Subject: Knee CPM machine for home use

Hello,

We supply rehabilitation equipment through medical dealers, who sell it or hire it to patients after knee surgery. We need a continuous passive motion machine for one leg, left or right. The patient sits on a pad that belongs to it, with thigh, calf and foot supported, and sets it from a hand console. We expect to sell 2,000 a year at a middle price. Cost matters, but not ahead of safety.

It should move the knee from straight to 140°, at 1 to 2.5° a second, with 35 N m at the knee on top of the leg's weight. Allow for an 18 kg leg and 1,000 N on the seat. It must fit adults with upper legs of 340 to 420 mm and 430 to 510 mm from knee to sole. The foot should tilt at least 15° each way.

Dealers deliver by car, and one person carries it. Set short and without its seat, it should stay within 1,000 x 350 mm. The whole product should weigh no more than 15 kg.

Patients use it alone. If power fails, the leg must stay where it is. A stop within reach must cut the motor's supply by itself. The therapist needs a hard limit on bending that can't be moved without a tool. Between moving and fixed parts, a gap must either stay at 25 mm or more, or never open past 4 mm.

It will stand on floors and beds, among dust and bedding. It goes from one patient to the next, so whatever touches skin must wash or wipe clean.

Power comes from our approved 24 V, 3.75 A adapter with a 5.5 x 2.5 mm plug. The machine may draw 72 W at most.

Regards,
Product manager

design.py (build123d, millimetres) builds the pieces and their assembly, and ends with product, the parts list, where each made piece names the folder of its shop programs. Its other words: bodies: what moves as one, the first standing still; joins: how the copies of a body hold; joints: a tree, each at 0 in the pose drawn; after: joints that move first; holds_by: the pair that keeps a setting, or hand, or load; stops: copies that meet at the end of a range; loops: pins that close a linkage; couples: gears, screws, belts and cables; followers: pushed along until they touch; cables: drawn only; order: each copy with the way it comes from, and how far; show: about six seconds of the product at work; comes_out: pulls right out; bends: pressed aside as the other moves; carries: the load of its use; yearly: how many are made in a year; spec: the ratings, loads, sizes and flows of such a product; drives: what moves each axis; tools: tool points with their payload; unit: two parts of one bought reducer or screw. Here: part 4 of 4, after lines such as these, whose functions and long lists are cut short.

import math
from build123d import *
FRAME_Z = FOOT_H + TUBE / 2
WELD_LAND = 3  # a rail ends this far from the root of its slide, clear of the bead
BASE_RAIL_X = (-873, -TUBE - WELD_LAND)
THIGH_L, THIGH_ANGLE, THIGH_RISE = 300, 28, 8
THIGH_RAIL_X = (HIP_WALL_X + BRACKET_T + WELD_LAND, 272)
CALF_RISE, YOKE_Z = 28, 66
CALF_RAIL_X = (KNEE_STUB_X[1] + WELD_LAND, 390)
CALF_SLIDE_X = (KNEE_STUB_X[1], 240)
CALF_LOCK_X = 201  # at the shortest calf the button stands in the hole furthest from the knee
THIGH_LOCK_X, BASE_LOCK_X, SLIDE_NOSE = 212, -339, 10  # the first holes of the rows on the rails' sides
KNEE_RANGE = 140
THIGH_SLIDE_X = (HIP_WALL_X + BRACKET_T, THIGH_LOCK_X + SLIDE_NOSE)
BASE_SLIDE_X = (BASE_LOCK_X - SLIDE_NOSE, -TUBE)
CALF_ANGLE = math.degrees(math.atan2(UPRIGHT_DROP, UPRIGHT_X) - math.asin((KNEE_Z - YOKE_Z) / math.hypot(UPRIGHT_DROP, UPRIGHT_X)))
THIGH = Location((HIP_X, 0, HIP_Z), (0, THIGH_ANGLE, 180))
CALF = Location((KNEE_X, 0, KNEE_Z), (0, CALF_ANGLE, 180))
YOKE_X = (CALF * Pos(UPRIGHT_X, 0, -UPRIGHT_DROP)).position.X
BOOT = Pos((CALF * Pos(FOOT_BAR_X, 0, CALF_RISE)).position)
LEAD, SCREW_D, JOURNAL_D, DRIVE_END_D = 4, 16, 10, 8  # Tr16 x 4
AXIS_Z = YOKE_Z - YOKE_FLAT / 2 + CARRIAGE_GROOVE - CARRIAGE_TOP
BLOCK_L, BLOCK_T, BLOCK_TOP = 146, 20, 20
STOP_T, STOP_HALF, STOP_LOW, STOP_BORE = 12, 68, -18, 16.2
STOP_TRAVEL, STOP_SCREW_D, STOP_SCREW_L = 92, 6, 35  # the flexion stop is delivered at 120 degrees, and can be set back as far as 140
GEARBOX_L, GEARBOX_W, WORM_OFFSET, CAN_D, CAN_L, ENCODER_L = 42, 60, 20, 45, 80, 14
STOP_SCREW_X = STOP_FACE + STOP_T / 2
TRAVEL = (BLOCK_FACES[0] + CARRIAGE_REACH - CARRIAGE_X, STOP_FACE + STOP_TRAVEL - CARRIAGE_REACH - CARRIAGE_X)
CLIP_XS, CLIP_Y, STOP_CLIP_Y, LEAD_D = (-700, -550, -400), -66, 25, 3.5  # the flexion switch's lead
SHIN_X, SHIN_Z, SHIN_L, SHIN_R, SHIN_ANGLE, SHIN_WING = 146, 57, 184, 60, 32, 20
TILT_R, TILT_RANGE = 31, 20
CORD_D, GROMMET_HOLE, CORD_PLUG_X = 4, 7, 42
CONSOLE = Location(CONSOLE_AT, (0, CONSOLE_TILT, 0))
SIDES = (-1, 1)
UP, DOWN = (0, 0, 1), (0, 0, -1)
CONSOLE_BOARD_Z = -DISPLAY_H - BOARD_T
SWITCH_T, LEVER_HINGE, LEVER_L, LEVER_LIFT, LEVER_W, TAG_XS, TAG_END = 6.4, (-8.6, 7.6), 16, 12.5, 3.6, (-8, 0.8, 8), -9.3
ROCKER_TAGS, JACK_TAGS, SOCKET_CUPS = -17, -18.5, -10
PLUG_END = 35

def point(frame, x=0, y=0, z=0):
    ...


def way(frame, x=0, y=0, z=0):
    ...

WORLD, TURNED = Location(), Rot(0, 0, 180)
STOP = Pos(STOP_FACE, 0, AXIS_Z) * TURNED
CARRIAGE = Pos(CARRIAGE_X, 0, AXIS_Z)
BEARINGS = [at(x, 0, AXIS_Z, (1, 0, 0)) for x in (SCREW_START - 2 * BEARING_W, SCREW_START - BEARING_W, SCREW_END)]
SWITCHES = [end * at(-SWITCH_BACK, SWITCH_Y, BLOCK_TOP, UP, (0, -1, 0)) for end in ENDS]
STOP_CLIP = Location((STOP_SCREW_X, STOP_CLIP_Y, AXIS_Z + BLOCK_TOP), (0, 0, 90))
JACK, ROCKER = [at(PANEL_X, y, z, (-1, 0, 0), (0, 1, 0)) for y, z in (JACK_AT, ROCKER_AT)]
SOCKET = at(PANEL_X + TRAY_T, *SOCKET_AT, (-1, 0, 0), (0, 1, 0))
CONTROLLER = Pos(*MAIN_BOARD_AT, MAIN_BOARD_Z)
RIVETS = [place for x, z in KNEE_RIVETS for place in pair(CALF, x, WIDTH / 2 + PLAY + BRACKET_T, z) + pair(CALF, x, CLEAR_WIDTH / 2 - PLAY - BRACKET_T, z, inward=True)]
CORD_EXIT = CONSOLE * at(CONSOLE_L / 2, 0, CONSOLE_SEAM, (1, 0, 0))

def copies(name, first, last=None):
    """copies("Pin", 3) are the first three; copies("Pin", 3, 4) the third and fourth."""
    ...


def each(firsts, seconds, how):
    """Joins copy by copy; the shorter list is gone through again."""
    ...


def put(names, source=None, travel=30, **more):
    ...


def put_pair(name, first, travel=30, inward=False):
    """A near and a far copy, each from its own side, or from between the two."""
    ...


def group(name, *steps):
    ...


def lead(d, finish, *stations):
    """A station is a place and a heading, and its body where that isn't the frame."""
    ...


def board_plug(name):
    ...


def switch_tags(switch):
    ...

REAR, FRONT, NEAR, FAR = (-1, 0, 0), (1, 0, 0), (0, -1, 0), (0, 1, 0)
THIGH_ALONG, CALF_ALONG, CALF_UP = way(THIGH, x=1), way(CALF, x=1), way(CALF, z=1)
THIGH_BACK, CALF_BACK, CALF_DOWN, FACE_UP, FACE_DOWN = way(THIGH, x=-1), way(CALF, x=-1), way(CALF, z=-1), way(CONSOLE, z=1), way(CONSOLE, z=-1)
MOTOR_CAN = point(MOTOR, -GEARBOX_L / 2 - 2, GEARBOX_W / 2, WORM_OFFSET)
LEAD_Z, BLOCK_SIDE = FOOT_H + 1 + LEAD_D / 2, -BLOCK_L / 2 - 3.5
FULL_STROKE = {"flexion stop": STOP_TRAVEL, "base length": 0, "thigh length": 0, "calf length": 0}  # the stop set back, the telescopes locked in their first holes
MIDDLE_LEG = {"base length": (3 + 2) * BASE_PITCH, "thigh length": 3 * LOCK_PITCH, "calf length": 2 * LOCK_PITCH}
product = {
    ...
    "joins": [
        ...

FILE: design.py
        *each(copies("Cuff tab", 2) + copies("Cuff strap", 2), copies("Cuff ring", 2), "tie"), *each(copies("Boot strap", 2), copies("Boot ring", 2), "tie"),
        *each(copies("Cuff hook", 2), copies("Cuff strap", 2), "sew"), *each(copies("Boot hook", 2), copies("Boot strap", 2), "sew"),
        *each(copies("Press stud", 4), ["Cuff shell-1"], "stake"), *each(copies("Press socket", 4), ["Cuff tab-1", "Cuff strap-1", "Cuff tab-2", "Cuff strap-2"], "stake"),
        *each(["Thigh band-1", *copies("Sling hook", 2), *copies("Long sling hook", 2), *copies("Band hook", 2)], ["Thigh sling-1"], "sew"), ["Band hook-3", "Thigh band-1", "sew"],
        ["Console face-1", "Console top-1", "glue"], *each(copies("Console foot", 4), ["Console base-1"], "glue"),
        *each(copies("Display segments", 3), copies("Display", 3), "glue"),  # they are cast into the display by its maker
        *each(copies("Display", 3), ["Console board-1"], "solder"),  # by twelve pins each, which aren't drawn
    ],
    # Thigh and calf each lock in six holes, the base in eleven; past the last one the slides pull right out. The near button of each pair needs a key. The thigh is 300 to 400 long, and is set so that the sitter's
    # hip joint lies over the mat's edge, close to the hip pivot. The calf lengthens between knee and uprights, so that a long leg's heel stays clear of the drive cover.
    # The base is drawn out by as many holes as thigh and calf together, and both are entered at the console: the knee is then straight at the extension switch.
    # Should the base be set too long, the stop pins end the knee's way at -3 degrees; too short, at 143.
    # The flexion stop, as delivered, ends the stroke at 120 degrees with the thigh frame upright (104 at the longest leg).
    # With a key, from under the tray, a therapist can set it back as far as 140 degrees (117 at the longest leg).
    "joints": [
        {"name": "carriage", "type": "slide", "on": "frame", "moves": "carriage", "at": point(CARRIAGE), "axis": FRONT, "range": [round(end, 2) for end in TRAVEL], "after": FULL_STROKE},
        {"name": "flexion stop", "type": "slide", "on": "frame", "moves": "flexion stop", "at": point(STOP), "axis": FRONT, "range": [-0.5, STOP_TRAVEL], "holds_by": ["Stop screw-1", "Guide shaft-1"]},
        {"name": "screw", "type": "hinge", "on": "frame", "moves": "screw", "at": point(BEARINGS[1]), "axis": FRONT},
        {"name": "base length", "type": "slide", "on": "frame", "moves": "hip frame", "at": point(WORLD, BASE_LOCK_X, 0, FRAME_Z), "axis": FRONT,
         "range": [-WELD_LAND, BASE_RAIL_X[1] - BASE_SLIDE_X[0]], "holds_by": ["Snap button-5", "Base rail-1"], "comes_out": True, "after": {"carriage": 300, "thigh length": 0, "calf length": 0}},
        {"name": "hip", "type": "hinge", "on": "hip frame", "moves": "thigh slides", "at": point(THIGH), "axis": FAR, "range": [-13.5, 104], "after": FULL_STROKE},
        {"name": "thigh length", "type": "slide", "on": "thigh slides", "moves": "thigh", "at": point(THIGH, THIGH_LOCK_X, 0, THIGH_RISE), "axis": THIGH_ALONG,
         "range": [-WELD_LAND, THIGH_SLIDE_X[1] - THIGH_RAIL_X[0]], "holds_by": ["Snap button-3", "Thigh rail-1"], "comes_out": True, "after": {"carriage": 0, "base length": 0, "calf length": 0}},
        {"name": "knee", "type": "hinge", "on": "thigh", "moves": "calf slides", "at": point(CALF), "axis": NEAR,
         "range": [round(knee + CALF_ANGLE - THIGH_ANGLE, 1) for knee in (0, KNEE_RANGE - 0.1)], "after": FULL_STROKE},
        {"name": "calf length", "type": "slide", "on": "calf slides", "moves": "calf", "at": point(CALF, CALF_LOCK_X, 0, CALF_RISE), "axis": CALF_ALONG,
         "range": [-WELD_LAND, CALF_SLIDE_X[1] - CALF_RAIL_X[0]], "holds_by": ["Snap button-1", "Calf rail-1"], "comes_out": True, "after": {"carriage": 0, "base length": 0, "thigh length": 0}},
        {"name": "foot tilt", "type": "hinge", "on": "calf", "moves": "boot", "at": point(BOOT), "axis": FAR, "range": [-TILT_RANGE, TILT_RANGE],
         "holds_by": ["Tilt sector-1", "Foot plate-1"]},
        *[{"name": f"{name} switch", "type": "hinge", "on": body, "moves": f"{name} lever", "at": point(place, *LEVER_HINGE, SWITCH_T / 2), "axis": DOWN, "range": [0, 10.5]}
          for name, body, place in zip(("extension", "flexion"), ("frame", "flexion stop"), SWITCHES)],
    ],
    "loops": [{"between": ["calf", "carriage"], "at": point(WORLD, YOKE_X, 0, YOKE_Z), "axis": FAR}],
    "couples": [{"follows": "screw", "drive": "carriage", "ratio": -360 / LEAD, "between": ["Lead screw-1", "Lead nut-1"], "unit": True}],
    "followers": [{"joint": "extension switch", "between": ["End switch lever-1", "Striker pad-1"], "toward": -1},
                  {"joint": "flexion switch", "between": ["End switch lever-2", "Striker pad-2"], "toward": -1}],
    "bends": [[button, rail] for button, rail in zip(copies("Snap button", 8), copies("Calf rail", 2) + copies("Thigh rail", 2) + copies("Base rail", 2) + copies("Calf rail", 2))],
    "stops": [
        {"joint": "carriage", "at": round(TRAVEL[0], 2), "between": ["Carriage plate-1", "Buffer-1"]},
        {"joint": "carriage", "at": round(TRAVEL[1], 2), "between": ["Carriage plate-2", "Buffer-3"]},
        {"joint": "flexion stop", "at": -0.5, "between": ["Stop screw-1", "Base tray-1"]},
        {"joint": "flexion stop", "at": STOP_TRAVEL, "between": ["Flexion stop-1", "End block-2"]},
        {"joint": "base length", "at": -WELD_LAND, "between": ["Hip post-1", "Base rail-1"]},
        {"joint": "thigh length", "at": -WELD_LAND, "between": ["Thigh rail-1", "Hip bracket-1"]},
        {"joint": "calf length", "at": -WELD_LAND, "between": ["Calf rail-1", "Knee stub-1"]},
        *[{"joint": "foot tilt", "at": side * TILT_RANGE, "between": ["Foot plate-1", "Star knob-1"]} for side in SIDES],
    ],
    # 0.9 N m through a 4 mm lead at 35% gives 490 N; the bridge's highest limit, 2.9 A, gives 640 N. Without power only the thread's friction holds the leg.
    # With the shortest thigh 490 N is 38 N m at the straight knee and 146 N m at 117 degrees. So the monitor lowers the bridge's limit as the knee bends, to the leg's weight
    # and 35 N m, and the controller reverses below that.
    "drives": [{"joint": "carriage", "by": ["Gear motor-1", "Gear motor shaft-1"], "rated": 490, "peak": 640, "speed": 22}],
    "tools": [{"on": "Cuff shell-1", "at": point(CALF, SHIN_X, 0, 0), "payload_kg": 18}],
    # Supply rails
    #   24 V, 3.75 A: external medical adapter > power jack > rocker switch > main board J1 (JST VH, 10 A) > 3.15 A fuse.
    #   24 V drive rail: fuse > relay K1 > DRV8874 bridge, limited to 2.9 A or less by the monitor, which also reads the rail back.
    #   5 V, 0.5 A: R-78E5.0 converter > controller, monitor, encoder and console.
    # Loads and inputs
    #   Gear motor, 2.3 A rated: bridge > J5 and the flexion switch > J4 and the extension switch > J2 (Mini-Fit, 9 A); twisted cores of 0.5 mm2, 6 A.
    #   End switches: each opens the motor's lead at its end of travel, and a diode across it lets the carriage run back. J5 is a two-way Micro-Fit and J4
    #   a three-way, 5 A; its third core brings the extension switch's make contact to controller and monitor as the knee's zero.
    #   Hall encoder: J3, four cores, to two inputs of controller and monitor, each an ATtiny1614.
    #   Console: J6 > GX12 socket > six cores (5 V, ground, clock, data, keys, run). The stop key, or a pulled plug, clears a latch in the console,
    #   which drops K1 and so cuts the drive rail until the start key is pressed. Controller and monitor each read that line through 100k, against 10k
    #   to ground: with both pins stuck high it stays under 0.9 V, and K1 drops all the same. Each pair or bundle is drawn as one round cable, without its crimp housing
    "cables": [
        lead(1.8, "red plastic", (point(JACK, 0, 0, JACK_TAGS), FRONT), (point(JACK, 4, -13, JACK_TAGS - 12), UP), (point(ROCKER, -3.5, 0, ROCKER_TAGS), REAR)),
        lead(1.8, "red plastic", (point(ROCKER, 3.5, 0, ROCKER_TAGS), FRONT), (point(CONTROLLER, -2, 4, 42), DOWN), (board_plug("supply"), DOWN)),
        lead(1.8, "black plastic", (point(JACK, 0, -4, JACK_TAGS), FRONT), (point(CONTROLLER, -10, -14, 36), DOWN), (board_plug("supply"), DOWN)),
        lead(3.5, "grey plastic", (point(SOCKET, 0, 0, SOCKET_CUPS), FRONT), (point(CONTROLLER, -16, 19, 30), DOWN), (board_plug("console"), DOWN)),
        lead(4, "black rubber", (board_plug("motor"), UP), ((MOTOR_CAN[0] + 7, -38, 78), UP), ((MOTOR_CAN[0] + 7, -20, 96), FAR), ((MOTOR_CAN[0] + 7, 88, 102), FAR),
             ((MOTOR_CAN[0] + 7, 103, MOTOR_CAN[2] + CAN_D / 2 - 1), DOWN)),
        lead(3.5, "grey plastic", (board_plug("encoder"), UP), ((MOTOR_CAN[0] - 4, -37, 78), UP), ((MOTOR_CAN[0] - 4, -20, 95), FAR), ((MOTOR_CAN[0] - 4, 102, 99), FAR),
             ((MOTOR_CAN[0] - 4, 117, MOTOR_CAN[2] + CAN_D / 2 - 4.5), DOWN)),
        lead(LEAD_D, "black rubber", (board_plug("foot switch"), UP), ((-800, -45, 66), (0.3, 0.8, 0.5)), ((-796, 14, 70), FAR), (switch_tags(SWITCHES[0]), FRONT)),
        lead(LEAD_D, "black rubber", (board_plug("hip switch"), UP), ((-790, BLOCK_SIDE, 38), FRONT), ((-760, BLOCK_SIDE, 34), (1, 0, -0.3)), ((CLIP_XS[0] - 10, CLIP_Y, LEAD_Z), FRONT),
             ((CLIP_XS[-1] + 10, CLIP_Y, LEAD_Z), FRONT), ((-345, 55, LEAD_Z), FRONT), ((-290, -40, LEAD_Z), FRONT), ((-225, 66, LEAD_Z), (1, 0.3, 0)),  # slack for the stop's way
             ((STOP_SCREW_X, STOP_HALF + 5, AXIS_Z), UP, "flexion stop"), (point(STOP_CLIP, 22, 0, 2 + LEAD_D / 2), NEAR, "flexion stop"), (point(STOP_CLIP, -6, 0, 1 + LEAD_D / 2), NEAR, "flexion stop"),
             ((STOP_SCREW_X + 26, -16, AXIS_Z + BLOCK_TOP + SWITCH_T / 2), NEAR, "flexion stop"), (switch_tags(SWITCHES[1]), REAR, "flexion stop")),
        lead(CORD_D, "#77777a rubber", (point(SOCKET, 0, 0, 20), REAR), (point(SOCKET, 0, 0, PLUG_END + 3), REAR), ((-947, -80, 20), (-0.3, -0.8, -0.55)), ((-952, -127, CORD_D / 2), (0.3, -1, 0)),
             ((-865, -190, CORD_D / 2), (1, -0.2, 0)), ((-687, -184, CORD_D / 2), (1, 0.08, 0)), ((-390, -162, CORD_D / 2), (1, 0.06, 0)), ((-253, -156, CORD_D / 2), FRONT),
             ((-161, -183, CORD_D / 2), (0.6, -0.8, 0)), ((-156, -227, CORD_D / 2 + 1), (-0.5, -0.85, 0.05)), (point(CORD_EXIT, 0, 0, 10), way(CORD_EXIT, z=-1)),
             (point(CORD_EXIT, 0, 0, -10), way(CORD_EXIT, z=-1)), (point(CONSOLE, CORD_PLUG_X, 0, CONSOLE_BOARD_Z - 3), way(CORD_EXIT, z=-1))),
    ],
    # The set screws, the screws of carriage, blocks and motor, and the two pins in the yoke go in with medium threadlocker.
    "order": [
        put("Base rail-1"), put("Base guard-1", FAR), put(["Bearer-1", "Tail bearer-1"], FAR), put("Base rail-2", FAR), put(copies("Rubber foot", 6), DOWN),
        group("hip frame", put("Hip cross tube-1"), *put_pair("Hip post", 1), put(copies("Hip cap", 2), FAR, 30), put(copies("Base slide", 2), REAR),
              *put_pair("Pivot bush", 1), *put_pair("Pivot bush", 3, inward=True), put(copies("Snap button", 5, 6), REAR, 50), put(copies("Rubber foot", 13, 14), DOWN)),
        put("@hip frame", FRONT, 340),

        group("extension end", put("End block-1"), put(copies("Buffer", 2), FRONT), put(["End switch-1", "End switch lever-1"], UP), put(copies("Switch screw", 2), UP)),
        group("flexion end", put("Flexion stop-1"), put(copies("Buffer", 3, 4), REAR), put(["End switch-2", "End switch lever-2"], UP), put(copies("Switch screw", 3, 4), UP), put("Cable clip-4", UP)),
        group("screw set", put(["Lead screw-1", "Lead nut-1"])),
        group("track", put("Carriage-1"), put(copies("Ball bush", 2), REAR, 45), put(copies("Ball bush", 3, 4), FRONT, 45),
              put("Carriage plate-1", REAR), put(copies("Plate screw", 2), REAR), put("Carriage plate-2", FRONT), put("Striker pad-1", REAR), put("Striker pad-2", FRONT),
              put("@screw set", FRONT, 220), put(copies("Nut screw", 2), FRONT),
              put(copies("Guide shaft", 2), FRONT, 200), put("@extension end", REAR, 80), put("@flexion end", FRONT, 160), put("End block-2", FRONT, 60),
              put(["Thrust bearing inner ring-2", "Thrust bearing outer ring-2"], REAR, 50), put(["Thrust bearing inner ring-1", "Thrust bearing outer ring-1"], REAR, 50),
              put("Bearing nut-1", REAR), put("Bearing cap-1", REAR), put(copies("Cap screw", 2), REAR),
              put(["Tail bearing inner ring-1", "Tail bearing outer ring-1"], FRONT), put("Circlip-1", FRONT), put("Coupling hub-2", REAR), put("Hub screw-2", UP)),
        put("@track", UP, 60), put(copies("Block screw", 4), DOWN, 40), put(copies("Shaft screw", 4), UP), put("Yoke-1", UP), put(copies("Yoke screw", 2), UP),
        group("motor", put(["Gear motor-1", "Gear motor shaft-1"]), put("Motor bracket-1", FRONT), put(copies("Motor screw", 4), FRONT),
              put("Coupling hub-1", FRONT), put("Hub screw-1", UP), put("Coupling spider-1", FRONT)),
        put("@motor", REAR, 130), *put_pair("Bracket nut", 1, 60), put(copies("Bracket screw", 2), DOWN, 40),

        group("tray", put("Base tray-1"), *put_pair("Cover nut", 1, inward=True), *put_pair("Cover nut", 3, inward=True), put(copies("Cover nut", 5, 8), FRONT),
              put(copies("Standoff", 4), DOWN), put("Main board-1", UP, 110), put(copies("Board screw", 4), UP), put("Rocker switch-1", REAR),
              put("Power jack-1", REAR), put("Jack nut-1", FRONT), put("Console socket-1", FRONT), put("Socket nut-1", REAR),
              put(copies("Cable clip", 3), UP), put(copies("Slot seal", 2), UP), put(copies("Tray foot", 6), DOWN)),
        put("@tray", DOWN, 120), put(copies("Tray screw", 4), DOWN), put(copies("Stop screw", 2), DOWN, 40),
        group("cover", put("Drive cover-1"), put(copies("Slot seal", 3, 4), DOWN, 90)),
        put("@cover", UP, 110), *put_pair("Cover screw", 3, 65),
        put("Nose cap-1", UP, 110), put(copies("Nose screw", 2), FRONT, 70), put("Motor cover-1", UP, 115), put(copies("Cover screw", 5, 8), REAR), *put_pair("Cover screw", 1, 65),

        *[step for i, outward, inward in ((1, NEAR, FAR), (2, FAR, NEAR)) for step in (
            group(f"thigh slide {i}", put(f"Thigh slide-{i}"), put(f"Hip bracket-{i}", THIGH_BACK), put(f"Snap button-{i + 2}", THIGH_ALONG, 50)),
            put(f"@thigh slide {i}", THIGH_ALONG, 60), put(f"Pivot pin-{i}", inward, 45), put(f"Washer-{i}", outward), put(f"Pivot nut-{i}", outward),
            group(f"thigh rail {i}", put(f"Thigh rail-{i}"), *([put("Leg guard-1", NEAR)] if i == 1 else []), put(f"Knee tongue-{i}", THIGH_ALONG), put(f"Knee bush-{i}", outward), put(f"Knee bush-{i + 2}", inward, 10)),
            put(f"@thigh rail {i}", THIGH_ALONG, 210))],

        *[group(f"calf slide {i}", put(f"Calf slide-{i}"), put(f"Knee stub-{i}", CALF_BACK), put(f"Knee bracket-{i}", CALF_UP, 60),
                *[put([f"Knee rivet-{k}", f"Rivet mandrel-{k}"], way(place, z=1)) for k, place in list(enumerate(RIVETS, 1))[i - 1::2]], put(f"Snap button-{i}", CALF_ALONG, 80)) for i in (1, 2)],
        group("calf", put("Cuff hanger-1"), put(copies("Calf rail", 2), CALF_UP), put(copies("Upright", 2), CALF_DOWN), put(copies("Gusset", 2), CALF_UP, 70), put("Leg guard-2", CALF_UP),
              *put_pair("Pivot bush", 5), *put_pair("Pivot bush", 7, inward=True), put("@calf slide 1", CALF_BACK, 210), put("@calf slide 2", CALF_BACK, 210)),
        put("@calf", CALF_UP, 120), *put_pair("Knee pin", 1, 45, inward=True), *put_pair("Stop pin", 1, 35), *put_pair("Washer", 3), *put_pair("Pivot nut", 3), *put_pair("Pivot pin", 3, 50),
        *put_pair("Nut cap", 1), *put_pair("Nut cap", 3),
        group("sling", put("Thigh sling-1"), put(copies("Long sling hook", 2), THIGH_BACK, 50), put(copies("Sling hook", 2), THIGH_ALONG, 50),
              put(copies("Band hook", 2), way(THIGH, z=-1)), put("Thigh band-1", in_place="wound"), put("Band hook-3", THIGH_ALONG, 90)),
        put("@sling", in_place="wound"),

        *[group(f"foot slide {i}", put(f"Foot slide-{i}"), put(f"Foot bar-{i}", inward), put(f"Tilt sector-{i}", inward, 60), put(f"Knob nut-{i}", outward, 10),
                put(f"Slide plug-{i}", CALF_ALONG), put(f"Snap button-{i + 6}", CALF_BACK, 50)) for i, outward, inward in ((1, NEAR, FAR), (2, FAR, NEAR))],
        group("foot", put("Foot plate-1"), put("Boot shell-1", FRONT), put(copies("Boot screw", 4), FRONT, 20), put(copies("Shell nut", 5, 8), REAR), put("Boot liner-1", FRONT, 100),
              put("@foot slide 1", NEAR, 60), put("@foot slide 2", FAR, 60), *put_pair("Washer", 5, 15, inward=True), *put_pair("Star knob", 1, 15, inward=True)),
        put("@foot", CALF_ALONG, 100),
        *[group(f"boot strap {i}", put(f"Boot ring-{i}"), put(f"Boot strap-{i}", in_place="threaded"), put(f"Boot hook-{i}", UP, 45)) for i in (1, 2)],
        group("instep", put("Instep plate-1"), put("Instep liner-1", REAR)), put("@instep", UP, 180),
        put("@boot strap 1", in_place="threaded"), put("@boot strap 2", in_place="threaded"),
        group("cuff", put("Cuff shell-1"), *put_pair("Press stud", 1), *put_pair("Press stud", 3)),
        put("@cuff", CALF_UP, 100), put(copies("Cuff screw", 4), CALF_UP), put(copies("Shell nut", 4), CALF_DOWN, 15), put("Cuff liner-1", CALF_UP, 100),
        *[group(f"cuff strap {i}", put(f"Cuff ring-{i}"), put(f"Cuff tab-{i}", in_place="threaded"), put(f"Cuff strap-{i}", in_place="threaded"), put(f"Cuff hook-{i}", FRONT)) for i in (1, 2)],
        group("shin", put("Shin plate-1"), put("Shin liner-1", DOWN)), put("@shin", UP, 60),
        put("@cuff strap 1", in_place="threaded"), put("@cuff strap 2", in_place="threaded"), *put_pair("Press socket", 1), *put_pair("Press socket", 3),

        group("mat", put("Mat board-1"), put("Mat link-1", DOWN), put(copies("Mat rivet", 4), UP), put(copies("Rubber foot", 7, 12), DOWN), put("Mat foam-1", UP), put("Mat foam-2", UP), put("Mat cover-1", UP)),
        put("@mat", DOWN, 40),  # the machine is set down into its hook

        *[group(f"display {i}", put([f"Display-{i}", f"Display segments-{i}"])) for i in (1, 2, 3)],
        group("console board", put("Console board-1"), *[put(f"@display {i}", FACE_UP) for i in (1, 2, 3)]),
        group("console", put("Console top-1"), put("Console face-1", FACE_UP), put(copies("Key", 6) + ["Stop key-1"], FACE_DOWN), put("@console board", FACE_DOWN),
              put("Cord grommet-1", FACE_DOWN), put("Cord tie-1", in_place="tied"), put("Console base-1", FACE_DOWN),
              put(copies("Console screw", 4), FACE_DOWN, 70), put(copies("Console foot", 4), DOWN)),
        put("@console", UP), put("Console plug-1", REAR),
    ],
    "show": [
        {"light": True, "seconds": 0.4},
        {"move": {"carriage": 0, **MIDDLE_LEG}, "seconds": 1},
        {"move": {"foot tilt": -10, "flexion stop": 60}, "seconds": 0.4},
        {"move": {"carriage": 468, **MIDDLE_LEG}, "seconds": 2.3},
        {"move": {"carriage": -38, **MIDDLE_LEG}, "seconds": 2.3},
    ],
    "carries": [{"on": ["Cuff shell-1"], "newtons": 180}, {"on": ["Mat cover-1"], "newtons": 1000}],
    "spec": {
        "grams": 11000,
        "volts": 24, "watts": 72,
        "work": [{"drive": "carriage", "by": "motor", "out": "knee", "travel": KNEE_RANGE, "newtons": 35000, "rated": 490}],
    },
}
